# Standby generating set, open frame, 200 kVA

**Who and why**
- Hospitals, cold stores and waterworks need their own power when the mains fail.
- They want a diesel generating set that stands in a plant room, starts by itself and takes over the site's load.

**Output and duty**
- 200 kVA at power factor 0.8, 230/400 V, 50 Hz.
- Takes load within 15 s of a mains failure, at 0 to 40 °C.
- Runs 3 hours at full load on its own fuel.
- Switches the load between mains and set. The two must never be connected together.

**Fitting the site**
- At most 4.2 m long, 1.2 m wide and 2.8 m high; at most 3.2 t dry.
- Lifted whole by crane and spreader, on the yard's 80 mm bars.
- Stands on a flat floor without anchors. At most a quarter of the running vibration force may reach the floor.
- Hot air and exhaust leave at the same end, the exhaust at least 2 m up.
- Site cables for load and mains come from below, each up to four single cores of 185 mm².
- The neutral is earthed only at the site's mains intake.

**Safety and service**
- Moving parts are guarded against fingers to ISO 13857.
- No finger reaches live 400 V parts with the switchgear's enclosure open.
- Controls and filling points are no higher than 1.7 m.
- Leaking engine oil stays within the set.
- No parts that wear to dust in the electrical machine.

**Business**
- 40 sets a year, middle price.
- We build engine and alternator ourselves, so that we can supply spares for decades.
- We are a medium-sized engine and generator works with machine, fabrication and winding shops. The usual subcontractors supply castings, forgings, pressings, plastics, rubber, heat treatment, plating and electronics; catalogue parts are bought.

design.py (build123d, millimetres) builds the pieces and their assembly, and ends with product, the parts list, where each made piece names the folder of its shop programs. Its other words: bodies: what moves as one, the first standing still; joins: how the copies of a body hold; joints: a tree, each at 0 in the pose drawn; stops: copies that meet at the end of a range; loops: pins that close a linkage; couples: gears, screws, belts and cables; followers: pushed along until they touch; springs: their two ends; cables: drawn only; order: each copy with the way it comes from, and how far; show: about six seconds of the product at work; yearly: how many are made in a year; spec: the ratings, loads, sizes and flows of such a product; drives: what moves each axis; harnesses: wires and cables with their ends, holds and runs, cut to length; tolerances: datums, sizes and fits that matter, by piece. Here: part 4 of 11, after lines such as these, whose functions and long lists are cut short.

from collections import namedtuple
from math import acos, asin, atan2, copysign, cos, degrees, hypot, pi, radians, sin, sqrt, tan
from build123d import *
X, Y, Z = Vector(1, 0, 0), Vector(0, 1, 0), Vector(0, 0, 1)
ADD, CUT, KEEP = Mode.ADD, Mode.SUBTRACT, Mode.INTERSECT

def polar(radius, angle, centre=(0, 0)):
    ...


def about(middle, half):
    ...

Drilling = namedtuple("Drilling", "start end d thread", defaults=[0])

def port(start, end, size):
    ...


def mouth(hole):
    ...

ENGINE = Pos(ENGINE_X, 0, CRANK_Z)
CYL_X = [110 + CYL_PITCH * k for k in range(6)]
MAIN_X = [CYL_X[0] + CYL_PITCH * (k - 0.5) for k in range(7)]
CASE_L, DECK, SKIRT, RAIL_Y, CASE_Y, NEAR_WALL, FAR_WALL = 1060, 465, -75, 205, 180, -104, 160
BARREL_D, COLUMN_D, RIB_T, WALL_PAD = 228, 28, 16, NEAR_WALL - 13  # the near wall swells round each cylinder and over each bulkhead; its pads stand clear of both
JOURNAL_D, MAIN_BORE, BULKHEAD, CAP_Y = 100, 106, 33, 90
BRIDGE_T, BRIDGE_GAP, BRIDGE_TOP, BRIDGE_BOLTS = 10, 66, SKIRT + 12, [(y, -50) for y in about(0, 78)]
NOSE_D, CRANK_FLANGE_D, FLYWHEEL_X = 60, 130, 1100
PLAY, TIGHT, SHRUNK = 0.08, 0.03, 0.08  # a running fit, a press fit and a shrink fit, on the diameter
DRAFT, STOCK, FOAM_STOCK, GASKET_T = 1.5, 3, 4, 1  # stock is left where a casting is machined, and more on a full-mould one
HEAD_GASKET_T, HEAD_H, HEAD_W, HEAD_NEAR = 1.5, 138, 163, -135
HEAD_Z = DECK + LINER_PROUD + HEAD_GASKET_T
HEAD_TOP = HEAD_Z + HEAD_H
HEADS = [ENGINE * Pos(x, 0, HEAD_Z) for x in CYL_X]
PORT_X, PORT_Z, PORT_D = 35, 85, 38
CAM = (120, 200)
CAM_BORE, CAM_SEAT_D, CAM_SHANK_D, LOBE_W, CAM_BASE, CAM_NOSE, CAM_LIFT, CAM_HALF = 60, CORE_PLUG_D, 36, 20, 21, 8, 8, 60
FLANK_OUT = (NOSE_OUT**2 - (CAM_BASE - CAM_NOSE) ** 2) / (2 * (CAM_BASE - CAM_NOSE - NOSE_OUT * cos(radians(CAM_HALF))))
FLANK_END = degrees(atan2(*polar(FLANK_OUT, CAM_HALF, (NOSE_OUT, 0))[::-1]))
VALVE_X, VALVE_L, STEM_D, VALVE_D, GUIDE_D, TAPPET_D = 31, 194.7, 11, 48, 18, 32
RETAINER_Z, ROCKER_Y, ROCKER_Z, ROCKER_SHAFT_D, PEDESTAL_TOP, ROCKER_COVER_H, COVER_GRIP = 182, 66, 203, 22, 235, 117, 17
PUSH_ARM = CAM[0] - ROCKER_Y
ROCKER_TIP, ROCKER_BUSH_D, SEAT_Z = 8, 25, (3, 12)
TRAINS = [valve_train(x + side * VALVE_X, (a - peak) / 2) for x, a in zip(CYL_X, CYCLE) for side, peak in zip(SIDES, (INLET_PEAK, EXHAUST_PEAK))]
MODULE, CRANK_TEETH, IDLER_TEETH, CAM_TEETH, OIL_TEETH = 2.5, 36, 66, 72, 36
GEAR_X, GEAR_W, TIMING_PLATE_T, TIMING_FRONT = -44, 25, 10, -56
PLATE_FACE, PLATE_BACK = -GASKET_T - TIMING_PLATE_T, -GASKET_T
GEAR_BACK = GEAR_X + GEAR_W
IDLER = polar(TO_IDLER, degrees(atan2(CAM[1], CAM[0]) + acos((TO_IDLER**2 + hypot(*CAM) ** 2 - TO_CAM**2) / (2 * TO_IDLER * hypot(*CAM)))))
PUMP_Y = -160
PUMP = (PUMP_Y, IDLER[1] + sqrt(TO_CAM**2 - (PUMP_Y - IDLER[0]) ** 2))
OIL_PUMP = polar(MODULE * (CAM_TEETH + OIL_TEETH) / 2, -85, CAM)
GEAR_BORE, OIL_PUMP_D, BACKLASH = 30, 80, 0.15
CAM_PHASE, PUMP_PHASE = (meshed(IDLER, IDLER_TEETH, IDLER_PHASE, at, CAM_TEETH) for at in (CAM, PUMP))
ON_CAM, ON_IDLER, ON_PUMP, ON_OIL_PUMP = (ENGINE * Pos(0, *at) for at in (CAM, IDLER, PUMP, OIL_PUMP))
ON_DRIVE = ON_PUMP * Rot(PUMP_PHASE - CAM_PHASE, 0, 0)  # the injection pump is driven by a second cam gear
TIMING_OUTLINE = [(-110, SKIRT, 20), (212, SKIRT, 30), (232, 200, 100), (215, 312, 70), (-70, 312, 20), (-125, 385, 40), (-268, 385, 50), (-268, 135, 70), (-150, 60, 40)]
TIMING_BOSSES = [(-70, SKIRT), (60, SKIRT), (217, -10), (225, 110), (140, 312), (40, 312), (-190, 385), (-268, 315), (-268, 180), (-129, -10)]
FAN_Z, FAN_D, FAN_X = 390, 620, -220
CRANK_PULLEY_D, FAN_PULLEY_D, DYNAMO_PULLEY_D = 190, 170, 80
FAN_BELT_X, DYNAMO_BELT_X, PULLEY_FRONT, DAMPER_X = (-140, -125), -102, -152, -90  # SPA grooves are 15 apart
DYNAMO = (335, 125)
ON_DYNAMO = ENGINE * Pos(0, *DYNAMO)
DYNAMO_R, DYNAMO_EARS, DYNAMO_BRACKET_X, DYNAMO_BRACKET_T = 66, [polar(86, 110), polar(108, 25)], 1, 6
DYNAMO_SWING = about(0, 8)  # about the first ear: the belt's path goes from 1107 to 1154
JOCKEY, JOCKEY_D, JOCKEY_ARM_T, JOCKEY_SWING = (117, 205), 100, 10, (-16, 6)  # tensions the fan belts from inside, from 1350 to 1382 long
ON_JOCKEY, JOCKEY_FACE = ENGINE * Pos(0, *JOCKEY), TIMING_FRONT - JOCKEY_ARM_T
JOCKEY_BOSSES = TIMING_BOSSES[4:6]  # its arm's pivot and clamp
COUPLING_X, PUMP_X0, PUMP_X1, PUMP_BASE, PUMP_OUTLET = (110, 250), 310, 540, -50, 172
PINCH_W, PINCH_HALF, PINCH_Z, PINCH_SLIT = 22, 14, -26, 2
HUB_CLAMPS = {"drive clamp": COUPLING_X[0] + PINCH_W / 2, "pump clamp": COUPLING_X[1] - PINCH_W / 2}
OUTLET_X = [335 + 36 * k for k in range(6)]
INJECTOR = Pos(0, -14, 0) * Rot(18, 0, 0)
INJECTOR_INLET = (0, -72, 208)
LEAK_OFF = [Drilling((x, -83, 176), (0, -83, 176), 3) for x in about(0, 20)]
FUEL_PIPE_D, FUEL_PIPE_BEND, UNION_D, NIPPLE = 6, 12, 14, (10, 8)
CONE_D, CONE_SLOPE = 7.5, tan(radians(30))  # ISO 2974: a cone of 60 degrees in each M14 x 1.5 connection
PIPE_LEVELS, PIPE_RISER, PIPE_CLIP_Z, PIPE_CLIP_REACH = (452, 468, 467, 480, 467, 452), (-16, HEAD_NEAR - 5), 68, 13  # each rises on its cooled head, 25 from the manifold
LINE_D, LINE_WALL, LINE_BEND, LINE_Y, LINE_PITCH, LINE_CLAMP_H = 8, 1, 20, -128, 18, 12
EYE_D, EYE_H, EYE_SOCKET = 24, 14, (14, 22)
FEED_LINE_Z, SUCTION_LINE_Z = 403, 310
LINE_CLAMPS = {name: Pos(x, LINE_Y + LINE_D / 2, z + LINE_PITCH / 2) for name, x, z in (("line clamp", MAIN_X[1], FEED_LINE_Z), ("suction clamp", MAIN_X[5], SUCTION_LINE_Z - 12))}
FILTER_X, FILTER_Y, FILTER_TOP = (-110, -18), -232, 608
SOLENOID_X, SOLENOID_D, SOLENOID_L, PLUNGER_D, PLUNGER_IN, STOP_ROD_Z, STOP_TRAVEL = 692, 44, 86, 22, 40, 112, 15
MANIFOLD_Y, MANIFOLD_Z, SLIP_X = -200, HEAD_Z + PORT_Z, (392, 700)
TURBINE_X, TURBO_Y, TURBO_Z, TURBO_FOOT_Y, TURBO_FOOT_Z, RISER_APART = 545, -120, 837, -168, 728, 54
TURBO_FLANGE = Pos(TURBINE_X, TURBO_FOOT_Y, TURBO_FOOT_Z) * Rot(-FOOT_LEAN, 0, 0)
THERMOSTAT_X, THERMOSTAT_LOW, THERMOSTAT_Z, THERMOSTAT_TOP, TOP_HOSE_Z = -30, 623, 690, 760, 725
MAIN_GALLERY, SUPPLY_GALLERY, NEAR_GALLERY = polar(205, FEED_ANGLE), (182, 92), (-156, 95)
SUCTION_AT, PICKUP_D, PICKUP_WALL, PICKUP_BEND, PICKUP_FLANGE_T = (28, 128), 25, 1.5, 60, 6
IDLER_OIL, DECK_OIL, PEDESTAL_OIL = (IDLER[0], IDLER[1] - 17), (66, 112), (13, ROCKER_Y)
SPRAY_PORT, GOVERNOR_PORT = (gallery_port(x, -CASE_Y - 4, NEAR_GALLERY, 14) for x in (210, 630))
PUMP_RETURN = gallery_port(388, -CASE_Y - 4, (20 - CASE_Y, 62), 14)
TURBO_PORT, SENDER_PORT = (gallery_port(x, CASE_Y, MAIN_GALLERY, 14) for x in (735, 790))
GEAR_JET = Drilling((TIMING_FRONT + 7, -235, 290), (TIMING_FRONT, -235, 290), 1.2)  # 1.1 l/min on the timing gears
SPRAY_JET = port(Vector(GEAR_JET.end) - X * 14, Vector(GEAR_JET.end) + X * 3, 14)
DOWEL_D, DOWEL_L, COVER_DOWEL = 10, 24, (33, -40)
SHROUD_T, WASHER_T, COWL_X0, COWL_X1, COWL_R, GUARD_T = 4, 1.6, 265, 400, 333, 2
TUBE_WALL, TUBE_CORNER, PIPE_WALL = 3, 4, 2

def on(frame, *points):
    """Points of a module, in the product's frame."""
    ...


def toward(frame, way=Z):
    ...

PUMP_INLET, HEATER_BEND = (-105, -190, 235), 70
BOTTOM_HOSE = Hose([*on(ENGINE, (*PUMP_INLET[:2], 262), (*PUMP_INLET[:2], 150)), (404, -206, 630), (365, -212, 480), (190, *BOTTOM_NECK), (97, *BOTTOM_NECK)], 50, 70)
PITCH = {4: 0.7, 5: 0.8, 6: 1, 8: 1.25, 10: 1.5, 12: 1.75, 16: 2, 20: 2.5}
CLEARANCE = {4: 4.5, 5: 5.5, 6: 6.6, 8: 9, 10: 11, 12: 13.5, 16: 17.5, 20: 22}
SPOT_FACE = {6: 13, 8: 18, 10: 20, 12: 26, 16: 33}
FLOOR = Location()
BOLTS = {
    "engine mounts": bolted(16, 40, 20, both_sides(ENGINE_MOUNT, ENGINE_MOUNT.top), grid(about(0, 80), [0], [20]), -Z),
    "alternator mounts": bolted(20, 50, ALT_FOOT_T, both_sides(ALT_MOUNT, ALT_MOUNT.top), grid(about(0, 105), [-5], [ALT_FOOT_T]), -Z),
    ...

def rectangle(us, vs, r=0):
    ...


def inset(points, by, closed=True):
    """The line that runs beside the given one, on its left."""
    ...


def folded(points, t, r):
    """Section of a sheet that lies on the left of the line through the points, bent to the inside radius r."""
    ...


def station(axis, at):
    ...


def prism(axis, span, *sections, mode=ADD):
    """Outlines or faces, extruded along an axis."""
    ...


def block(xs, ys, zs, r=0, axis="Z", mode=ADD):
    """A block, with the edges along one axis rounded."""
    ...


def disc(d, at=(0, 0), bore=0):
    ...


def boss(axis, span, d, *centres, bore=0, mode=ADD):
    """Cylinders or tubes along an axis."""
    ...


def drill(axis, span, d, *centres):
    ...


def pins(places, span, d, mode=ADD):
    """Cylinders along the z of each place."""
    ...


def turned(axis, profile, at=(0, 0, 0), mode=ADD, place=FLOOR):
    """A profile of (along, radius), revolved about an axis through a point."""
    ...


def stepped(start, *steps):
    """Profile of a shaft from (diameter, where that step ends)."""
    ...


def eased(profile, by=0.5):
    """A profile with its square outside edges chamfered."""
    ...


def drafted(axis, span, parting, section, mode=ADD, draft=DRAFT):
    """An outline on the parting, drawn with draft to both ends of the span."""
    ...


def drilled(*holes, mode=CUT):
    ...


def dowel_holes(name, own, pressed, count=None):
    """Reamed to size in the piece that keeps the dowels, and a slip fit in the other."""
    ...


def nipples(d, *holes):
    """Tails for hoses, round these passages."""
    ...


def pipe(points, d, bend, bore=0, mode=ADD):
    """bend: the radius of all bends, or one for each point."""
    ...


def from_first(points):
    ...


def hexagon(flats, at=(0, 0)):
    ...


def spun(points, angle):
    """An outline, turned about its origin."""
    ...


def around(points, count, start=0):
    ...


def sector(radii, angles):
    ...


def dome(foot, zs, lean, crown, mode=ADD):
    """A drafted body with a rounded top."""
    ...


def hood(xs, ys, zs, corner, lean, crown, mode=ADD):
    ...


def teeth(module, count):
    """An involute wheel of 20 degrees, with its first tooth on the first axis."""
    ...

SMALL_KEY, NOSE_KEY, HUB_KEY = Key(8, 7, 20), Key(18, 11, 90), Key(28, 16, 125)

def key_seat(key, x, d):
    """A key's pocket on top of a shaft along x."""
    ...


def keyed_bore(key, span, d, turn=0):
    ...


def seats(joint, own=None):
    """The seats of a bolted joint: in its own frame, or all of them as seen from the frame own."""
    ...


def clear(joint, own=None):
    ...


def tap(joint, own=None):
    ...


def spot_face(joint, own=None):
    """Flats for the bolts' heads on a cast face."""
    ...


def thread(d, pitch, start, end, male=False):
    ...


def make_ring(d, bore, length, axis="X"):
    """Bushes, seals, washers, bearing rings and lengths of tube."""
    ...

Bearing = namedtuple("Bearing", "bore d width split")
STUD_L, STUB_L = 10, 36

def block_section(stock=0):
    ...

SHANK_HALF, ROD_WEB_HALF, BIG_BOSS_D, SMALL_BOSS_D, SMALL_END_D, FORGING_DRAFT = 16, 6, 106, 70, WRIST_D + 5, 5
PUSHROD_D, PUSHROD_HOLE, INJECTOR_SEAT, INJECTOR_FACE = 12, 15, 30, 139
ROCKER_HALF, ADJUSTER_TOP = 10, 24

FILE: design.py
ROCKER_SHAFTS = [head * Pos(0, ROCKER_Y, ROCKER_Z) for head in HEADS]
ROCKER_OUTLINE = [(-ROCKER_Y - ROCKER_TIP, -ROCKER_TIP, ROCKER_TIP), (-32, -ROCKER_TIP, 12), (-9, -19, 16), (12, -19, 16), (36, 8, 9), (PUSH_ARM + 11, 8, 2), (PUSH_ARM + 11, ADJUSTER_TOP, 2),
                  (-5, ADJUSTER_TOP, 24), (-30, 8, 24), (-ROCKER_Y - ROCKER_TIP, 3, 2)]  # the adjuster's end is the heavier one
ROCKER_ARM_HALF, ROCKER_HUB_D, ROCKER_SKIN = 8.5, 34, 1.5


def rocker_forging():
    hub = ROCKER_HALF + ROCKER_SKIN
    with BuildPart() as p:
        drafted("X", about(0, ROCKER_ARM_HALF), 0, inset(ROCKER_OUTLINE, -ROCKER_SKIN - 0.5), draft=FORGING_DRAFT)
        turned("X", [(-hub, 0), (-hub, ROCKER_HUB_D / 2 - 3), (1 - ROCKER_ARM_HALF, ROCKER_HUB_D / 2 + 1), (ROCKER_ARM_HALF - 1, ROCKER_HUB_D / 2 + 1), (hub, ROCKER_HUB_D / 2 - 3), (hub, 0)])
    return p.part


def make_rocker():
    with BuildPart() as p:
        add(rocker_forging())
        prism("X", about(0, ROCKER_HALF), ROCKER_OUTLINE, mode=KEEP)
        drill("X", about(0, ROCKER_HALF), ROCKER_BUSH_D)
        drill("Z", (0, ADJUSTER_TOP), 10, (0, PUSH_ARM))
    return p.part


def make_adjusting_screw():
    with BuildPart() as p:
        turned("Z", [(-5, 0), (-5, 5, 5), (35, 5), (35, 0)])
        block(about(0, 0.8), about(0, 6), (33, 35), mode=CUT)
    return p.part


ROCKER_CLIP_X, ROCKER_SHAFT_HALF, PEDESTAL_HALF = VALVE_X + ROCKER_HALF + 0.7, 46, VALVE_X - ROCKER_HALF - 0.1
SHAFT_OIL_END, SHAFT_PLUG_X = -VALVE_X - 4, ROCKER_SHAFT_HALF - 10
SHAFT_OIL_HOLES = [Drilling((x, 0, -ROCKER_SHAFT_D / 2 - 0.2), (x, 0, 0), 4) for x in (-VALVE_X, PEDESTAL_OIL[0], VALVE_X)]
PEDESTAL_Y, PEDESTAL_Z, PEDESTAL_WING, PEDESTAL_COLUMN = about(ROCKER_Y, 34), (HEAD_H, PEDESTAL_TOP), 12, about(ROCKER_Y, 16)  # a faced column for the shaft, between two wings for the bolts
PEDESTAL_OIL_WAY = Drilling((*PEDESTAL_OIL, HEAD_H), (*PEDESTAL_OIL, ROCKER_Z - 8), 8)


def make_rocker_shaft():
    half, runs = ROCKER_SHAFT_HALF, ROCKER_SHAFT_D - PLAY / 2
    with BuildPart() as p:
        turned("X", eased(stepped(-half, (runs, -20), (ROCKER_SHAFT_D + TIGHT, 20), (runs, half))))
        for x in about(0, ROCKER_CLIP_X):
            boss("X", about(x, 0.65), 24, bore=21, mode=CUT)
        drill("X", (SHAFT_OIL_END, half), 6.8)
        drill("X", (SHAFT_PLUG_X, half), 8)
        drilled(*SHAFT_OIL_HOLES)
    return p.part


def pedestal_casting():
    zs = (PEDESTAL_Z[0] - STOCK, PEDESTAL_Z[1] + STOCK)
    with BuildPart() as p:
        drafted("X", about(0, PEDESTAL_WING), 0, rectangle(PEDESTAL_Y, zs, 2))
        drafted("X", about(0, PEDESTAL_HALF + 2), 0, rectangle(PEDESTAL_COLUMN, zs, 2))
    return p.part


def make_rocker_pedestal():
    with BuildPart() as p:
        add(pedestal_casting())
        block(about(0, PEDESTAL_HALF), about(ROCKER_Y, 40), PEDESTAL_Z, mode=KEEP)
        drilled(PEDESTAL_OIL_WAY)
        drill("X", about(0, 25), ROCKER_SHAFT_D, (ROCKER_Y, ROCKER_Z))
        clear("rocker pedestals")
        tap("rocker covers")
    return p.part


COVER_FLANK = [(61, -30, 18), (61, 30, 40), (54.5, 56, 40), (54.5, 152, 18)]  # 6 clear of the valve springs, and narrower between the head screws
COVER_PLAN, COVER_WALL = COVER_FLANK + [(-x, *rest) for x, *rest in COVER_FLANK[::-1]], 4.5
COVER_SEAL_T, COVER_RIM, COVER_TOP = 1.5, HEAD_H + 1.2, HEAD_H + ROCKER_COVER_H  # the boss stops the cover when its seal is squeezed by a fifth
COVER_DOWEL_HOLE = Drilling((*COVER_DOWEL, COVER_RIM), (*COVER_DOWEL, HEAD_H + 10), DOWEL_D + 0.5)


def rocker_cover_casting():
    (ear_x, ear_y, ear_top), low = COVER_DOWEL_HOLE.end, COVER_RIM - STOCK
    with BuildPart() as p:
        dome(COVER_PLAN, (low, COVER_TOP), DRAFT, 14)
        drafted("Z", (low, ear_top), low, [(ear_x - 10, ear_y - 10, 9), (ear_x + 10, ear_y - 10, 9), (ear_x + 10, ear_y + 13), (ear_x - 10, ear_y + 13)])
        dome(inset(COVER_PLAN, COVER_WALL), (low, COVER_TOP - COVER_WALL), DRAFT, 14 - COVER_WALL, CUT)
        turned("Z", [(PEDESTAL_TOP - 2, 0), (PEDESTAL_TOP - 2, 8), (COVER_TOP - 1, 13), (COVER_TOP + 1.5, 12), (COVER_TOP + 1.5, 0)], (0, ROCKER_Y, 0))
        for x in about(0, 25):  # ribs
            hood(about(x, 3), (0, 125), (COVER_TOP - 1, COVER_TOP + 3), 2.5, 5, 1.5)
    return p.part


def make_rocker_cover():
    with BuildPart() as p:
        add(rocker_cover_casting())
        block(about(0, HEAD_W), about(0, HEAD_W), (0, COVER_RIM), mode=CUT)
        drill("Z", (HEAD_H, PEDESTAL_TOP), 20, (0, ROCKER_Y))
        drilled(COVER_DOWEL_HOLE)
        clear("rocker covers")
        spot_face("rocker covers")
    return p.part


def make_cover_gasket():
    rim, span = COVER_PLAN, (HEAD_H, HEAD_H + COVER_SEAL_T)
    with BuildPart() as p:
        prism("Z", span, rim)
        prism("Z", span, inset(rim, 5), mode=CUT)
    return p.part


def cam_lobe():
    """The three-arc cam, nose up."""
    flank_r, centre = FLANK_OUT + CAM_BASE, polar(FLANK_OUT, 270 - CAM_HALF)
    right = [polar(flank_r, 90 - a, centre) for a in (CAM_HALF, (CAM_HALF + FLANK_END) / 2, FLANK_END)]
    left = [(-u, v) for u, v in right]
    arcs = (right, (right[2], (0, CAM_BASE + CAM_LIFT), left[2]), left[::-1], (left[0], (0, -CAM_BASE), right[0]))
    return Face(Wire([Edge.make_three_point_arc(*arc) for arc in arcs]))


GEAR_SEAT_X, GEAR_HUB_X, CAM_FLOAT = GEAR_X + 9, PLATE_FACE - 0.1, 0.5  # the timing plate takes the camshaft's thrust, between hub and journal
GEAR_KEY_X = (GEAR_SEAT_X + GEAR_HUB_X) / 2


def camshaft_profile():
    runs = CAM_BORE - PLAY
    journals = [step for x in MAIN_X for step in ((CAM_SHANK_D, x - BULKHEAD / 2), (runs, x - 2.5), (runs - 3, x + 2.5), (runs, x + BULKHEAD / 2))]  # each with an oil groove
    return stepped(GEAR_SEAT_X, (GEAR_BORE - TIGHT, GEAR_HUB_X), (40, GEAR_HUB_X + TIMING_PLATE_T + CAM_FLOAT), *journals[1:])


def make_camshaft():
    with BuildPart() as p:
        turned("X", eased(camshaft_profile()))
        for t in TRAINS:
            prism("X", about(t.x, LOBE_W / 2), Rot(0, 0, t.lobe) * cam_lobe())
        key_seat(SMALL_KEY, GEAR_KEY_X, GEAR_BORE)
        tap("cam gear")
    return p.part


# ---- Engine: timing gears and belts
COVER_HOLES = [Drilling((TIMING_FRONT, *at), (PLATE_FACE, *at), CLEARANCE[8]) for at in TIMING_BOSSES]
STUB_SPIGOT = Drilling((PLATE_FACE, *IDLER), (PLATE_BACK, *IDLER), 20)
PLATE_HOLES = [Drilling((PLATE_BACK, *IDLER_OIL), (PLATE_FACE - 2, *IDLER_OIL), 5), *dowel_holes("timing plate", ENGINE, False),
               *[Drilling((PLATE_BACK, *tuple(hole.start)[1:]), (PLATE_FACE - 2, *tuple(hole.start)[1:]), hole.d) for hole in (STUB_SPIGOT, *dowel_holes("idler", ENGINE, True), *dowel_holes("pump drive", ENGINE, True))]]
PLATE_JOINTS = ("timing plate", "front bridge", "oil pump", "pump drive")

def plate_openings(span, cam, pump):
    for d, at in ((84, (0, 0)), (cam, CAM), (pump, PUMP), (OIL_PUMP_D + 0.5, OIL_PUMP)):
        drill("X", span, d, at)
    block(span, about(0, BRIDGE_GAP), (BRIDGE_TOP, BRIDGE_TOP + 14), 6, "X", CUT)  # oil back to the sump
    for joint in PLATE_JOINTS:
        clear(joint, ENGINE)


def make_timing_plate():
    span = (PLATE_FACE, PLATE_BACK)
    with BuildPart() as p:
        prism("X", span, TIMING_OUTLINE)
        boss("X", span, 22, *TIMING_BOSSES)
        plate_openings(span, 42, 54)
        drilled(*PLATE_HOLES)
        tap("timing cover")
        tap("jockey arm")
    return p.part


def make_plate_gasket():
    """Under the timing plate, on the block, the front bridge and the pump drive housing."""
    span = (PLATE_BACK, 0)
    with BuildPart() as p:
        prism("X", span, block_section(), rectangle((PUMP[0] - 52, 0), about(PUMP[1], 52), 50))
        prism("X", span, TIMING_OUTLINE, mode=KEEP)
        plate_openings(span, CAM_SEAT_D, DRIVE_BEARING.d + 1)
        drill("X", span, CLEARANCE[8], *TIMING_BOSSES)
        drilled(*[hole._replace(start=(0, *tuple(hole.start)[1:]), d=min(hole.d, CLEARANCE[12]) + 1) for hole in PLATE_HOLES])
    return p.part


PULLEY_HUB_D, FRONT_SEAL_D, COVER_JOINT = 80, 100, PLATE_FACE - GASKET_T


def timing_cover_casting(stock=0):
    rim = COVER_JOINT + stock
    with BuildPart() as hollow:
        prism("X", (TIMING_FRONT + 7, rim), inset(TIMING_OUTLINE, 7))
        fillet(hollow.edges().group_by(Axis.X)[0], 3)
    with BuildPart() as p:
        prism("X", (TIMING_FRONT, rim), TIMING_OUTLINE)
        fillet(p.edges().group_by(Axis.X)[0], 8)
        add(hollow.part, mode=CUT)
        boss("X", (SPRAY_JET.start.X - stock if stock else TIMING_FRONT, rim), 22, *TIMING_BOSSES)
        pins([mouth(SPRAY_JET)], (-16, stock), 26)
        drill("X", (TIMING_FRONT, rim), FRONT_SEAL_D - 2 * stock)
    return p.part


def make_timing_cover():
    with BuildPart() as p:
        add(timing_cover_casting())
        drilled(SPRAY_JET, GEAR_JET)
        drilled(*COVER_HOLES)
    return p.part


def make_timing_gasket():
    span = (COVER_JOINT, PLATE_FACE)
    with BuildPart() as p:
        prism("X", span, TIMING_OUTLINE)
        prism("X", span, inset(TIMING_OUTLINE, 7), mode=CUT)
        boss("X", span, 22, *TIMING_BOSSES)
        drilled(*COVER_HOLES)
    return p.part


def make_crank_gear():
    with BuildPart() as p:
        prism("X", (0, GEAR_W), teeth(MODULE, CRANK_TEETH))
        keyed_bore(NOSE_KEY, (0, GEAR_W), NOSE_D)
    return p.part


def make_cam_gear():
    with BuildPart() as p:
        prism("X", (0, GEAR_W), teeth(MODULE, CAM_TEETH))
        boss("X", (GEAR_W, GEAR_HUB_X - GEAR_X), 56)
        drill("X", (0, 8), 150)
        keyed_bore(SMALL_KEY, (0, -GEAR_X), GEAR_BORE, -CAM_PHASE)
    return p.part


def make_gear_washer():
    return make_ring(44, CLEARANCE[12], BOLTS["cam gear"].grip)


IDLER_BORE, STUB_D, STUB_RECESS_D = 56, 50, 32
STUB_SPIGOT_D, STUB_END = STUB_SPIGOT.d - 0.02, PLATE_BACK - 1
STUB_DOWEL_HOLES = [Drilling((PLATE_FACE, 0, hole.start.Z), hole.end, DOWEL_D + 0.2) for hole in dowel_holes("idler", ON_IDLER, False)]
STUB_OIL_WAYS = [Drilling((PLATE_FACE, 0, IDLER_OIL[1] - IDLER[1]), (-29, 0, IDLER_OIL[1] - IDLER[1]), 5), Drilling((-26, 0, -STUB_D / 2), (-26, 0, IDLER_OIL[1] - IDLER[1]), 4)]


def make_idler_gear():
    with BuildPart() as p:
        prism("X", (0, GEAR_W), teeth(MODULE, IDLER_TEETH))
        boss("X", (GEAR_W, GEAR_HUB_X - GEAR_X), 70)
        drill("X", (0, -GEAR_X), IDLER_BORE)
    return p.part


def make_idler_stub():
    with BuildPart() as p:
        turned("X", eased(stepped(GEAR_X - 4, (66, GEAR_X - 0.1), (STUB_D - PLAY, PLATE_FACE), (STUB_SPIGOT_D, STUB_END))))
        clear("idler")
        pins(seats("idler"), (0, 15), STUB_RECESS_D, CUT)
        drilled(*STUB_OIL_WAYS, *STUB_DOWEL_HOLES)
    return p.part


def make_oil_pump():
    x, flange = SUCTION_AT[0], (PLATE_FACE - 3, PLATE_FACE)
    with BuildPart() as p:
        turned("X", stepped(flange[0], (OIL_PUMP_D + 10, flange[1]), (OIL_PUMP_D - TIGHT, x + 14)))
        prism("X", flange, spun(rectangle(about(0, 66), about(0, 10), 9), 130))
        boss("X", about(x, 11.5), OIL_PUMP_D - 10, bore=26, mode=CUT)  # rotor chamber
        drill("Z", (-OIL_PUMP_D, -20), PICKUP_D - 2 * PICKUP_WALL, (x, SUCTION_AT[1] - OIL_PUMP[0]))
        drill("Y", (0, OIL_PUMP_D), 20, (x, SUPPLY_GALLERY[1] - OIL_PUMP[1]))
        drill("X", (-20, 40), 16)
        clear("oil pump")
    return p.part


def make_oil_pump_gear():
    with BuildPart() as p:
        prism("X", (GEAR_X + 3, GEAR_BACK - 3), teeth(MODULE, OIL_TEETH))
        boss("X", (GEAR_BACK - 3, 39.9), 16 - PLAY)
    return p.part


def belt_groove(x, d):  # SPA
    turned("X", [(x - 6.685, d / 2 + 1), (x + 6.685, d / 2 + 1), (x + 2.33, d / 2 - 12), (x - 2.33, d / 2 - 12)], mode=CUT)


def make_crank_pulley():
    with BuildPart() as p:
        turned("X", eased(stepped(PULLEY_FRONT, (CRANK_PULLEY_D, DAMPER_X), (PULLEY_HUB_D, GEAR_X)), 1))
        drill("X", (PULLEY_FRONT, PULLEY_FRONT + 25), 146)
        for x in (*FAN_BELT_X, DYNAMO_BELT_X):
            belt_groove(x, CRANK_PULLEY_D)
        keyed_bore(NOSE_KEY, (PULLEY_FRONT, GEAR_X), NOSE_D)
        clear("damper")
    return p.part


def make_pulley_washer():
    return make_ring(80, CLEARANCE[20], BOLTS["crank pulley"].grip)


def make_damper():
    with BuildPart() as p:
        turned("X", [(DAMPER_X, PULLEY_HUB_D / 2 + PLAY), (DAMPER_X, 140, 4), (DAMPER_X + 26, 140, 4), (DAMPER_X + 26, PULLEY_HUB_D / 2 + PLAY)])
        tap("damper")
    return p.part


def make_belt(wheels):
    """wheels: the centre and diameter of each, anticlockwise."""
    leaves = [degrees(atan2(b[1] - a[1], b[0] - a[0]) - acos((d - next_d) / 2 / hypot(b[0] - a[0], b[1] - a[1]))) for (a, d), (b, next_d) in zip(wheels, wheels[1:] + wheels[:1])]

    def loop(x, depth):
        wraps = [[polar(d / 2 - depth, leaves[k - 1] + (leaves[k] - leaves[k - 1]) % 360 * share, centre) for share in (0, 0.5, 1)] for k, (centre, d) in enumerate(wheels)]
        return station("X", x) * Face(Wire([edge for k, wrap in enumerate(wraps) for edge in (Edge.make_line(wraps[k - 1][2], wrap[0]), Edge.make_three_point_arc(*wrap))]))

    with BuildPart() as p:
        extrude(loop(-6.35, 0), 12.7, dir=X)
        loft([loop(x, depth) for x, depth in ((-6.685, -1), (-3, 10), (3, 10), (6.685, -1))], ruled=True, mode=CUT)
    return p.part


PUMP_HUB_X, PUMP_FLANGE = -122, rectangle(about(0, 98), (-25, 72), 22)
PUMP_NIPPLES = [Drilling((-74, *polar(76, a)), (-74, *polar(30, a)), 15) for a in (0, 105)]  # from the oil cooler and the thermostat's bypass


def make_water_pump():
    x, y, z = PUMP_INLET
    inlet = [(-84, -20, 0), (-84, y, 0), (x, y, -85), (x, y, z - FAN_Z)]
    with BuildPart() as p:
        prism("X", (-14, -GASKET_T), PUMP_FLANGE)
        turned("X", [(-110, 0), (-110, 48, 8), (-58, 48), (-50, 62, 8), (-GASKET_T, 62), (-GASKET_T, 0)])
        for nipple in PUMP_NIPPLES:
            pins([mouth(nipple)], (-40, 0), 19)
        drilled(*PUMP_NIPPLES)
        pipe(inlet, BOTTOM_HOSE.bore, 45)
        pipe(inlet, BOTTOM_HOSE.bore - 10, 45, mode=CUT)
        turned("X", [(-104, 20), (-104, 40), (-45, 40), (-45, 54), (-6, 54), (-6, 20), (0, 20), (0, 0), (-45, 0), (-45, 20)], mode=CUT)
        drill("X", (-110, -45), 25)
        clear("water pump")
    return p.part


def make_pump_gasket():
    span = (-GASKET_T, 0)
    with BuildPart() as p:
        prism("X", span, PUMP_FLANGE, disc(124))
        drill("X", span, 40)
        clear("water pump")
    return p.part


def make_water_pump_shaft():
    with BuildPart() as p:
        turned("X", stepped(PUMP_HUB_X, (80 - PLAY, -110.2), (25 - PLAY, -44.8), (36, -22), (96, -18)))
        prism("X", (-40, -22), *around(rectangle((15, 47), about(0, 2)), 6))  # impeller
        tap("fan")
    return p.part


def make_fan_pulley():
    with BuildPart() as p:
        turned("X", eased(stepped(FAN_X - 4, (30 - PLAY, FAN_X), (80, PULLEY_FRONT), (FAN_PULLEY_D, PUMP_HUB_X + 10))))
        drill("X", (PUMP_HUB_X, PUMP_HUB_X + 10), 80)
        for x in FAN_BELT_X:
            belt_groove(x, FAN_PULLEY_D)
        clear("fan")
    return p.part


def make_fan():
    with BuildPart() as blade:
        prism("Z", (70, FAN_D / 2 - 5), spun(rectangle(about(0, 1.25), about(0, 52)), 32))  # blows toward the radiator
        prism("X", about(0, 40), [(-18, 70), (18, 70), (46, 150, 30), (46, FAN_D / 2 - 5, 20), (-46, FAN_D / 2 - 5, 20), (-46, 150, 30)], mode=KEEP)
    with BuildPart() as p:
        boss("X", (FAN_X - 4, FAN_X), 210, bore=30)
        add([Pos(FAN_X - 2, 0, 0) * Rot(45 * k, 0, 0) * blade.part for k in range(8)])
        clear("fan")
    return p.part


def swing_slot(pivot, bolt, width, swing):
    """The room for a bolt or body that swings about the pivot between two angles."""
    reach, angle = hypot(bolt[0] - pivot[0], bolt[1] - pivot[1]), degrees(atan2(bolt[1] - pivot[1], bolt[0] - pivot[0]))
    with BuildSketch(mode=Mode.PRIVATE) as slot:
        SlotArc(Edge.make_three_point_arc(*[polar(reach, angle + a, pivot) for a in (swing[0], 0, swing[1])]), width)
    return slot.sketch.face()


def make_jockey_arm():
    span, (pivot, clamp) = (JOCKEY_FACE, TIMING_FRONT), JOCKEY_BOSSES
    with BuildPart() as p:
        prism("X", span, [(JOCKEY[0] - 24, JOCKEY[1] - 24, 20), (JOCKEY[0] + 24, JOCKEY[1] - 24, 20), (pivot[0] + 28, pivot[1] + 18, 16), (clamp[0] - 6, clamp[1] + 42, 12), (clamp[0] - 18, clamp[1] - 22, 14)])
        prism("X", span, disc(CLEARANCE[8], pivot), swing_slot(pivot, clamp, JOCKEY_ARM_T, JOCKEY_SWING), disc(16, JOCKEY), mode=CUT)
    return p.part


def make_jockey_stub():
    with BuildPart() as p:
        turned("X", stepped(PULLEY_FRONT + 4, (47 - PLAY, PUMP_HUB_X + 10), (30, JOCKEY_FACE), (16, TIMING_FRONT - 1)))
        prism("X", (JOCKEY_FACE - 12, JOCKEY_FACE), hexagon(32))
    return p.part


def make_jockey_pulley():
    with BuildPart() as p:
        turned("X", eased(stepped(PULLEY_FRONT, (JOCKEY_D, PUMP_HUB_X + 10))))
        drill("X", (PULLEY_FRONT + 3.8, PUMP_HUB_X + 10), 47)
        for x in FAN_BELT_X:
            belt_groove(x, JOCKEY_D)
    return p.part


def make_dynamo_bracket():
    x, t, wall, (low, high) = DYNAMO_BRACKET_X, DYNAMO_BRACKET_T, FAR_WALL - DYNAMO[0], (100, 180)
    with BuildPart() as p:
        prism("Z", (low, high), folded([(x, wall + 30), (x, wall), (x + 49, wall)], t, 1.5 * t))
        prism("X", (x, x + t), [(wall + 30, low), (-45, 40), (60, 10), (106, 10, 12), (126, 76, 20), (70, 118, 60), (wall + 30, high)])
        prism("X", (x, x + t), swing_slot(DYNAMO_EARS[0], (0, 0), 2 * DYNAMO_R + 4, DYNAMO_SWING), disc(CLEARANCE[10], DYNAMO_EARS[0]), swing_slot(*DYNAMO_EARS, CLEARANCE[10], DYNAMO_SWING), mode=CUT)
        clear("dynamo", ON_DYNAMO)
    return p.part


def make_dynamo():
    with BuildPart() as p:
        turned("X", [(-88, 0), (-88, DYNAMO_R, 18), (45, DYNAMO_R, 14), (45, 0)])
        prism("X", (DYNAMO_BRACKET_X - 24, DYNAMO_BRACKET_X), *[spun(rectangle((40, hypot(*at) + 13), about(0, 13), 12), degrees(atan2(at[1], at[0]))) for at in DYNAMO_EARS])
        prism("X", (-88, -76), *[sector((32, 50), about(a, 14)) for a in range(0, 360, 45)], mode=CUT)  # cooling air
        drill("X", (-88, 0), 17)
        tap("dynamo ears")
    return p.part


def make_dynamo_pulley():
    with BuildPart() as p:
        turned("X", stepped(DYNAMO_BELT_X - 10, (DYNAMO_PULLEY_D, DYNAMO_BELT_X + 10), (17 - PLAY, 0)))
        belt_groove(DYNAMO_BELT_X, DYNAMO_PULLEY_D)
    return p.part


# ---- Engine: fuel
DRIVE_HOUSING_L, COUPLING_KEYS = 70, (127.5, 232.5)
DRIVE_BEARING, DRIVE_BEARING_X, DRIVE_SEAL_D = Bearing(35, 62, 14, 43.6), (PLATE_BACK, 44), 52  # 6007
DRIVE_JOURNAL_D, DRIVE_SEAT_D, DRIVE_FLOAT = DRIVE_BEARING.bore + 0.006, DRIVE_BEARING.d + 0.015, 0.5  # k5 and H7: the outer rings float between plate and shoulder
DRIVE_SHOULDER = DRIVE_BEARING_X[1] + DRIVE_BEARING.width + DRIVE_FLOAT


def make_pump_drive_housing():
    seat, seal, shoulder = DRIVE_SEAT_D / 2, DRIVE_SEAL_D / 2, DRIVE_SHOULDER
    with BuildPart() as p:
        turned("X", eased([(0, seat), (0, 50), (28, 50), (28, 37, 3), (DRIVE_HOUSING_L, 37), (DRIVE_HOUSING_L, seal), (shoulder, seal, 0), (shoulder, seat)]))
        drilled(*dowel_holes("pump drive", ON_PUMP, False))
        tap("pump drive")
    return p.part


def make_pump_drive_shaft():
    end, seat = GEAR_BORE - TIGHT, DRIVE_JOURNAL_D
    with BuildPart() as p:
        turned("X", eased(stepped(GEAR_SEAT_X, (end, GEAR_HUB_X), (seat, DRIVE_BEARING_X[0] + DRIVE_BEARING.width), (40, DRIVE_BEARING_X[1]), (seat, COUPLING_X[0]), (end, COUPLING_X[0] + 35))))
        for x in (GEAR_KEY_X, COUPLING_KEYS[0]):
            key_seat(SMALL_KEY, x, GEAR_BORE)
        tap("pump gear")
    return p.part


COUPLING_SPLIT, COUPLING_PILOT, TIMING_SWING = 38, 40, about(0, 6)  # the slots set the start of delivery by 12 crank degrees each way
ON_COUPLING = ON_DRIVE * Pos(COUPLING_X[0], 0, 0)


def clamp_hub(joint, inward):
    """Two lugs opposite the keyway, with a slit between them and another that frees them from the flange."""
    x, low = HUB_CLAMPS[joint] - COUPLING_X[0], PINCH_Z - 12
    block(about(x, PINCH_W / 2), about(0, PINCH_HALF), (low, 0), 3, "X")
    block(about(x, PINCH_W / 2), about(0, PINCH_SLIT / 2), (low, 0), mode=CUT)
    block(about(x + inward * (PINCH_W + PINCH_SLIT) / 2, PINCH_SLIT / 2), about(0, -low), (low, 0), mode=CUT)
    for feature in (clear, spot_face, tap):
        feature(joint, ON_COUPLING)


def clamp_thread(joint):
    return [thread(12, PITCH[12], *on(seat, (0, 0, -BOLTS[joint].grip), (0, 0, -2 * PINCH_HALF))) for seat in seats(joint, ON_COUPLING)]


def make_timing_flange():
    with BuildPart() as p:
        turned("X", stepped(0, (52, 28), (84, COUPLING_SPLIT), (COUPLING_PILOT - TIGHT, COUPLING_SPLIT + 3)))
        clamp_hub("drive clamp", 1)
        keyed_bore(SMALL_KEY, (0, COUPLING_SPLIT + 3), GEAR_BORE)
        tap("pump timing", ON_COUPLING)
    return p.part


def make_pump_coupling():
    with BuildPart() as p:
        turned("X", stepped(COUPLING_SPLIT, (84, 46), (46, 94), (84, 112), (52, 140)))
        drill("X", (COUPLING_SPLIT, COUPLING_SPLIT + 3.5), COUPLING_PILOT)
        clamp_hub("pump clamp", -1)
        keyed_bore(SMALL_KEY, (0, 140), GEAR_BORE)
        prism("X", (COUPLING_SPLIT, 46), *[swing_slot((0, 0), tuple(seat.position)[1:], 8.5, TIMING_SWING) for seat in seats("pump timing")], mode=CUT)
    return p.part


PUMP_GUARD_X, PUMP_GUARD_R, GUARD_WRAP, GUARD_SKIRT = (86, 266), 60, 130, 45  # rolled round the coupling, from the top to under its near side


def make_coupling_guard():
    wall, r = WALL_PAD - PUMP_Y - GUARD_T, PUMP_GUARD_R + GUARD_T
    line = [(wall, r + 32), (wall, r, 3), (-r * tan(radians(GUARD_WRAP / 2)), r, r), polar(GUARD_SKIRT, 180 + GUARD_WRAP, polar(r, 90 + GUARD_WRAP))]
    with BuildPart() as p:
        prism("X", PUMP_GUARD_X, line + inset(line, GUARD_T, closed=False)[::-1])
        clear("coupling guard")
    return p.part


UNION_L = 12
FEED_PUMP_X = 420
FEED_OUT, FEED_IN = (port((x, -72, 0), (FEED_PUMP_X, -72, 0), 14) for x in about(FEED_PUMP_X, 40))
FUEL_GALLERY = Drilling((PUMP_X0 + 12, 0, 126), (PUMP_X1 - 12, 0, 126), 12)
GALLERY_IN = port((PUMP_X0 + 28, -40, 126), (PUMP_X0 + 28, -4, 126), 14)
GOVERNOR_OIL = port((PUMP_X1 + 82, -76, 38), (PUMP_X1 + 82, 0, 38), 14)
FEED_TO_DRAIN = ENGINE * Pos(*PUMP_RETURN.start) * Rot(0, 38, 0) * (ENGINE * Pos(*GOVERNOR_PORT.start)).inverse()  # the same line, turned, leads the oil back
PUMP_OIL_OUT = port(*on(ON_PUMP.inverse() * FEED_TO_DRAIN * ON_PUMP, *GOVERNOR_OIL[:2]), 14)
PUMP_PORTS = [FEED_IN, FEED_OUT, GALLERY_IN, GOVERNOR_OIL, PUMP_OIL_OUT]


def cone_seat(at):
    turned("Z", [(0, 0), (0, CONE_D / 2), (-CONE_D / 2 / CONE_SLOPE, 0)], at, CUT)


def make_injection_pump():
    outlets, governor = [(x, 0) for x in OUTLET_X], PUMP_X1 + 112
    with BuildPart() as p:
        prism("X", (PUMP_X1, governor), [(-62, -62, 45), (42, -62, 45), (42, 140, 40), (-56, 140, 48)])  # governor
        fillet(p.edges().group_by(Axis.X)[-1], 20)
        prism("X", (PUMP_X1 + 42, PUMP_X1 + 54), [(-68, -68, 50), (43, -68, 45), (43, 146, 40), (-62, 146, 52)])
        prism("X", (PUMP_X0, PUMP_X1), [(-45, PUMP_BASE), (42, PUMP_BASE), (42, 40, 15), (32, 60, 15), (32, 138, 6), (-32, 138, 6), (-32, 60, 15), (-45, 40, 15)])
        prism("Z", (PUMP_BASE, PUMP_BASE + 14), *[rectangle(about(seat.position.X, 14), (-74, 0), 8) for seat in seats("injection pump")])
        boss("X", (PUMP_X0 - 22, PUMP_X0), 76)
        block((PUMP_X0 + 14, PUMP_X1 - 14), (-37, -30), (68, 118), 8, "Y")  # tappet cover
        prism("Y", (-42, -37), *[hexagon(10, (x, 93)) for x in (PUMP_X0 + 35, PUMP_X1 - 35)])
        prism("Z", (138, PUMP_OUTLET - UNION_L - 2), *[hexagon(22, at) for at in outlets])  # delivery valve holders
        boss("Z", (138, PUMP_OUTLET), UNION_D, *outlets)
        drill("Z", (FUEL_GALLERY.start[2], PUMP_OUTLET), 2, *outlets)
        for at in outlets:
            cone_seat((*at, PUMP_OUTLET))
        block(about(FEED_PUMP_X, 34), (-92, -45), (-26, 22), 14, "Y")  # feed pump and hand primer
        turned("Z", stepped(20, (20, 58), (30, 72)), (FEED_PUMP_X + 8, -76, 0))
        pins([mouth(hole) for hole in PUMP_PORTS], (-33, 0), EYE_D - 2)
        boss("Y", (-74, -55), 52, (PUMP_X1 + 24, 5))  # speed lever on its boss
        prism("Y", (-82, -74), [(PUMP_X1 + 8, -12, 6), (PUMP_X1 + 40, -12, 6), (PUMP_X1 + 32, 72, 5), (PUMP_X1 + 18, 72, 5)])
        prism("Y", (-89, -82), hexagon(16, (PUMP_X1 + 24, 5)))
        drill("X", (PUMP_X0 - 22, PUMP_X1), 36)
        drill("X", (PUMP_X1 + 60, governor), 8.5, (0, STOP_ROD_Z))
        drilled(*PUMP_PORTS, FUEL_GALLERY)
        block((PUMP_X1 + 8, governor - 16), (-46, 30), (-40, 100), 20, "X", CUT)  # the oil runs from the governor's room into the cam's
        drill("X", (PUMP_X0 + 12, PUMP_X1 + 8), 20, (0, -26))
        clear("injection pump")
    return p.part


def make_injection_pump_shaft():
    with BuildPart() as p:
        turned("X", stepped(COUPLING_X[1] - 35, (GEAR_BORE - TIGHT, COUPLING_X[1]), (36 - PLAY, PUMP_X1)))
        key_seat(SMALL_KEY, COUPLING_KEYS[1], GEAR_BORE)
    return p.part


def make_stop_solenoid():
    """A pull winding of 500 W draws the plunger in; after half a second the timer relay underneath leaves it to the hold winding."""
    wall, end = WALL_PAD - PUMP_Y, SOLENOID_X + SOLENOID_L
    with BuildPart() as p:
        turned("X", eased(stepped(SOLENOID_X, (SOLENOID_D, end)), 2), (0, 0, STOP_ROD_Z))
        block((end - 40, end - 4), about(0, 13), (STOP_ROD_Z - SOLENOID_D / 2 - 8, STOP_ROD_Z), 3)
        block((SOLENOID_X + 10, SOLENOID_X + 40), (10, wall), about(STOP_ROD_Z, 6))
        block((SOLENOID_X + 10, SOLENOID_X + 40), (wall - 4, wall), about(STOP_ROD_Z, 50), 6, "Y")
        drill("X", (SOLENOID_X, SOLENOID_X + PLUNGER_IN + STOP_TRAVEL), PLUNGER_D, (0, STOP_ROD_Z))
        clear("stop solenoid")
    return p.part


def make_stop_plunger():
    with BuildPart() as p:
        turned("X", stepped(PUMP_X1 + 82, (8 - PLAY, SOLENOID_X - STOP_TRAVEL), (PLUNGER_D - PLAY, SOLENOID_X + PLUNGER_IN)))
    return p.part


def make_injector():
    x, y, top = INJECTOR_INLET
    with BuildPart() as holder:
        turned("Z", stepped(0, (9, INJECTOR_SEAT), (18, INJECTOR_FACE - 11), (20, 186)))
        prism("Z", (158, 170), hexagon(24))
    with BuildPart() as p:
        add(INJECTOR * holder.part)
        boss("Z", (top - 36, top), UNION_D, (x, y))
        drill("Z", (top - 34, top), 2.5, (x, y))
        cone_seat(INJECTOR_INLET)
        pins([INJECTOR], (0, 186), 2, CUT)  # to the nozzle
        nipples(6, *LEAK_OFF)
    return p.part


def fuel_pipe_way(n):
    x, level, (_, y, top), under_rail = CYL_X[n], PIPE_LEVELS[n], INJECTOR_INLET, HEAD_TOP + 9
    rise, loop, riser = y - 2 * FUEL_PIPE_BEND, HEAD_Z + top + 32, (x + PIPE_RISER[0], PIPE_RISER[1])
    across = [(riser[0], PUMP_Y, level)] * (n > 3) + [(*riser, level + 35 * (n in (2, 4, 5)))]  # the last two run one above the other through their clamp
    return [(OUTLET_X[n], PUMP_Y, PUMP[1] + PUMP_OUTLET), (OUTLET_X[n], PUMP_Y, level), *across, (*riser, under_rail), (x, rise, under_rail), (x, rise, loop), (x, y, loop), (x, y, HEAD_Z + top)]


def make_injection_pipe(n):
    with BuildPart() as p:
        pipe(from_first(fuel_pipe_way(n)), FUEL_PIPE_D, FUEL_PIPE_BEND, FUEL_PIPE_D - 2 * PIPE_WALL)
    return p.part


PIPE_ENDS = [ENGINE * Pos(*fuel_pipe_way(n)[end]) for n in range(6) for end in (0, -1)]


NIPPLE_TIP, FUEL_BORE = -3.5, FUEL_PIPE_D - 2 * PIPE_WALL


def make_pipe_nipple():
    (d, top), socket = NIPPLE, (FUEL_PIPE_D + 0.1) / 2
    with BuildPart() as p:
        turned("Z", [(NIPPLE_TIP, FUEL_BORE / 2), (NIPPLE_TIP, CONE_D / 2 + NIPPLE_TIP * CONE_SLOPE), ((d - CONE_D) / 2 / CONE_SLOPE, d / 2), (top - 0.5, d / 2), (top, d / 2 - 0.5),
                     (top, socket), (0, socket), (0, FUEL_BORE / 2)])
    return p.part


def make_pipe_clip():
    (x, y), span = PIPE_RISER, about(PIPE_CLIP_Z, 6)
    with BuildPart() as p:
        boss("Z", span, 2 * (HEAD_NEAR - y) - 0.4, PIPE_RISER)
        block((x, x + PIPE_CLIP_REACH + 7), (HEAD_NEAR - 2, HEAD_NEAR), span)
        drill("Z", span, FUEL_PIPE_D, PIPE_RISER)
        clear("pipe clips")
    return p.part


def make_twin_clamp():
    """One of its two halves."""
    with BuildPart() as p:
        block(about(0, 8), (0.5, BOLTS["twin clamp"].grip / 2), about(0, 14), 2, "Y")
        drill("X", about(0, 8), FUEL_PIPE_D, *[(0, z) for z in about(0, (PIPE_LEVELS[4] - PIPE_LEVELS[5]) / 2)])
        clear("twin clamp")
    return p.part


def make_union_nut():
    shoulder = NIPPLE[1]
    with BuildPart() as p:
        prism("Z", (-10, shoulder + 4), hexagon(17))
        drill("Z", (-10, shoulder), UNION_D)
        drill("Z", (shoulder, shoulder + 4), FUEL_PIPE_D + 0.5)
    return p.part


FILTER_BANJO = (FILTER_Y - 8, FILTER_TOP + 23)
FILTER_POST = (FILTER_X[0] + 32, FILTER_BANJO[0])
FILTER_IN = port((*FILTER_POST, FILTER_TOP + 66), (*FILTER_POST, FILTER_BANJO[1]), 14)
FILTER_OUT = port((FILTER_X[1] + 48, *FILTER_BANJO), (FILTER_X[1] + 30, *FILTER_BANJO), 14)
OVERFLOW = Drilling((FILTER_X[1] + 30, FILTER_BANJO[0], FILTER_BANJO[1] + 29), (FILTER_X[1] + 30, *FILTER_BANJO), 3)  # its valve holds 1 bar


def make_filter_head():
    face, centres = FILTER_PAD_Y, [(x, FILTER_Y) for x in FILTER_X]
    with BuildPart() as p:
        boss("Z", (FILTER_TOP, FILTER_TOP + 14), 86, *centres)
        block((FILTER_X[0] - 28, FILTER_X[1] + 28), (FILTER_Y - 24, face), (FILTER_TOP + 8, FILTER_TOP + 32), 10)
        block(about(THERMOSTAT_X, 32), (face - 10, face), (FILTER_TOP + 20, 678), 8, "Y")
        prism("Z", (FILTER_TOP + 32, FILTER_TOP + 39), *[hexagon(14, (x, y - 8)) for x, y in centres])  # bleed screws
        prism("X", (FILTER_X[0] - 46, FILTER_X[0]), hexagon(17, FILTER_BANJO))  # plug
        pins([mouth(FILTER_IN), mouth(FILTER_OUT)], (-38, 0), EYE_D - 2)
        nipples(10, OVERFLOW)
        drilled(FILTER_IN, FILTER_OUT)
        drill("X", (FILTER_X[0] - 41, FILTER_OUT.start[0]), 8, FILTER_BANJO)
        clear("filter head")
    return p.part


def make_filter_can(d, length):
    with BuildPart() as p:
        turned("Z", [(-length, 0), (-length, d / 2 - 1, 12), (-6, d / 2 - 1), (-6, d / 2 + 1), (0, d / 2 + 1), (0, 0)])
    return p.part


def through_eye(place, reach, way):
    """The middle of the eye on a port, and the line's first corner."""
    middle = on(ENGINE.inverse() * place, (0, 0, EYE_H / 2))[0]
    return [middle, middle + Vector(way).normalized() * reach]


# ends: the ports that its eyes lie on. way: from the middle of one eye to the middle of the other, or to the end that takes a hose
SteelLine = namedtuple("SteelLine", "ends way")


def steel_line(first, corners, last=None):
    """first, last: a port, and how far and which way the line leaves it."""
    return SteelLine([end[0] for end in (first, last) if end], [*through_eye(*first), *map(Vector, corners), *(through_eye(*last)[::-1] if last else ())])


CLEAN_LINE_Z, SUCTION_END = FEED_LINE_Z + LINE_PITCH, (MAIN_X[5] + 60, LINE_Y, LINE_CLAMPS["suction clamp"].position.Z - LINE_PITCH / 2)
LINES = {
    "Filtered fuel line": steel_line((ENGINE * mouth(FILTER_OUT), 185, -Z), [(70, LINE_Y, CLEAN_LINE_Z), (286, LINE_Y, CLEAN_LINE_Z)], (ON_PUMP * mouth(GALLERY_IN), 50, Z - X)),
    "Fuel feed line": steel_line((ON_PUMP * mouth(FEED_OUT), 45, Z), [(286, -222, 300), (286, -205, 368), (268, LINE_Y, FEED_LINE_Z), (30, LINE_Y, FEED_LINE_Z), (-64, -266, 425), (-64, -290, 490)],
                                 (ENGINE * mouth(FILTER_IN), 52, (14, -50, 0))),
    "Fuel suction line": steel_line((ON_PUMP * mouth(FEED_IN), 72, (0, -1, 4)), [(690, -250, SUCTION_LINE_Z), (MAIN_X[5] - 35, *SUCTION_END[1:]), SUCTION_END]),
    "Pump oil line": steel_line((ON_PUMP * mouth(GOVERNOR_OIL), 88, X - Z), [], (ENGINE * mouth(GOVERNOR_PORT), 50, X + 2 * Z)),
    "Gear oil line": steel_line((ENGINE * mouth(SPRAY_PORT), 165, -X), [(5, -250, NEAR_GALLERY[1]), (-66, -245, NEAR_GALLERY[1]), (-66, -239, 218)], (ENGINE * mouth(SPRAY_JET), 42, (0, -1, -20))),
}
LAID_LINES = {f"{name}-1": (line, FLOOR) for name, line in LINES.items()} | {"Pump oil line-2": (LINES["Pump oil line"], FEED_TO_DRAIN)}
BANJO_EYES = {copy: [shift * Plane(place.position, corner - middle, toward(place)).location for place, (middle, corner) in zip(line.ends, (line.way[:2], line.way[:-3:-1]))]
              for copy, (line, shift) in LAID_LINES.items()}
TURBO_BANJO = ENGINE * Plane(TURBO_PORT.start, Z, toward(mouth(TURBO_PORT))).location
EYE_PLACES = [*sum(BANJO_EYES.values(), []), TURBO_BANJO]


def line_way(name):
    """The tube itself ends on the floors of the eyes' sockets."""
    way = list(LINES[name].way)
    for end, corner in ((0, 1), (-1, -2))[:len(LINES[name].ends)]:
        way[end] = way[end] + (way[corner] - way[end]).normalized() * EYE_SOCKET[0]
    return way


def line_place(name):
    return ENGINE * Pos(line_way(name)[0])


def make_steel_line(name):
    with BuildPart() as p:
        pipe(from_first(line_way(name)), LINE_D, LINE_BEND, LINE_D - 2 * LINE_WALL)
    return p.part


def make_banjo_eye():  # DIN 7642
    neck = (0, EYE_H / 2)
    with BuildPart() as p:
        turned("Z", [(0, 0), (0, EYE_D / 2, 2), (EYE_H, EYE_D / 2, 2), (EYE_H, 0)])
        boss("X", (0, EYE_SOCKET[1]), LINE_D + 3, neck)
        drill("Z", (0, EYE_H), UNION_D + 0.2)
        drill("Z", about(EYE_H / 2, 3.5), EYE_D - 5)
        drill("X", (0, EYE_SOCKET[0]), LINE_D - 2 * LINE_WALL, neck)
        drill("X", EYE_SOCKET, LINE_D + 0.1, neck)
    return p.part


def make_banjo_bolt():  # DIN 7643
    with BuildPart() as p:
        boss("Z", (-EYE_H - STUD_L, 0), UNION_D)
        prism("Z", (0, 6), hexagon(19))
        drill("Z", (-EYE_H - STUD_L, -3), 8)
        drill("X", about(0, UNION_D), 5, (0, -EYE_H / 2))
    return p.part


def make_line_clamp():
    """A saddle that holds one line, or two, on its boss."""
    slots = about(0, LINE_PITCH / 2)
    with BuildPart() as p:
        block(about(0, 7), (-LINE_CLAMP_H, 0), about(0, LINE_PITCH / 2 + 7), 2, "X")
        prism("X", about(0, 7), *[rectangle((-LINE_D, LINE_D), about(z, LINE_D / 2), LINE_D / 2 - 0.1) for z in slots], mode=CUT)
        clear("line clamp")
    return p.part


# ---- Engine: exhaust, air, water and oil
EXHAUST_X = [x + PORT_X for x in CYL_X]
MANIFOLD_D, MANIFOLD_BORE, SPIGOT_D, SPIGOT_L, PORT_NECK_D = 63, 44, 58, 22, 50

MANIFOLD_AXIS, MANIFOLD_FACE, TURBO_SEAT = (MANIFOLD_Y, MANIFOLD_Z), HEAD_NEAR - GASKET_T, -GASKET_T
FRONT_BRANCH, REAR_BRANCH = (EXHAUST_X[:2], SLIP_X[0], 1), (EXHAUST_X[:3:-1], SLIP_X[1], -1)  # ports, slip joint, and the way toward it
RISER_D, RISER_BENDS, RISER_NECK, TURBO_FOOT_T = 58, (0, 70, 60, 0), 82, 14
RISERS = [[(joint - way * 2 * STOCK, *MANIFOLD_AXIS), (TURBINE_X + x, *MANIFOLD_AXIS), *on(TURBO_FLANGE, (x, 0, -RISER_NECK), (x, 0, TURBO_SEAT + 2 * STOCK))]
          for (_, joint, way), x in zip((FRONT_BRANCH, REAR_BRANCH), about(0, RISER_APART / 2))]
CENTRE_PORTS = [[(x, HEAD_NEAR - 24, MANIFOLD_Z), (x - rise / 2, MANIFOLD_Y + 2, MANIFOLD_Z + rise)] for x, rise in zip(EXHAUST_X[2:4], (5, 1))]  # each climbs into its riser's bend
COVERED, FLAT_SPAN, FLAT_Y, FLAT_Z, FLAT_R = 5, about(EXHAUST_X[2], 21), HEAD_NEAR - BOLTS["exhaust manifold"].grip, MANIFOLD_Z + 33, 10  # a flat for the bolt behind the front riser
TURBO_FOOT = rectangle(about(0, 63), about(0, 42), 14)


def port_flange(x):
    return [(x + s * u, MANIFOLD_Z + s * v, r) for s in (1, -1) for u, v, r in ((-10, -54, 9), (10, -54, 9), (30, 0, 30))]


def port_flanges(xs):
    with BuildPart(mode=Mode.PRIVATE) as flanges:
        drafted("Z", about(MANIFOLD_Z, 55), MANIFOLD_Z, rectangle((0, CASE_L), (HEAD_NEAR - 15, MANIFOLD_FACE + STOCK + 1)))
        prism("Y", about(HEAD_NEAR, 20), *[port_flange(x) for x in xs], mode=KEEP)
    add(flanges.part)


def exhaust_faces():
    block((0, CASE_L), (MANIFOLD_FACE, 0), about(MANIFOLD_Z, 60), mode=CUT)
    clear("exhaust manifold", ENGINE)
    pins([seat for k, seat in enumerate(seats("exhaust manifold", ENGINE)) if k != COVERED], (0, 2 * STOCK), SPOT_FACE[BOLTS["exhaust manifold"].d], CUT)
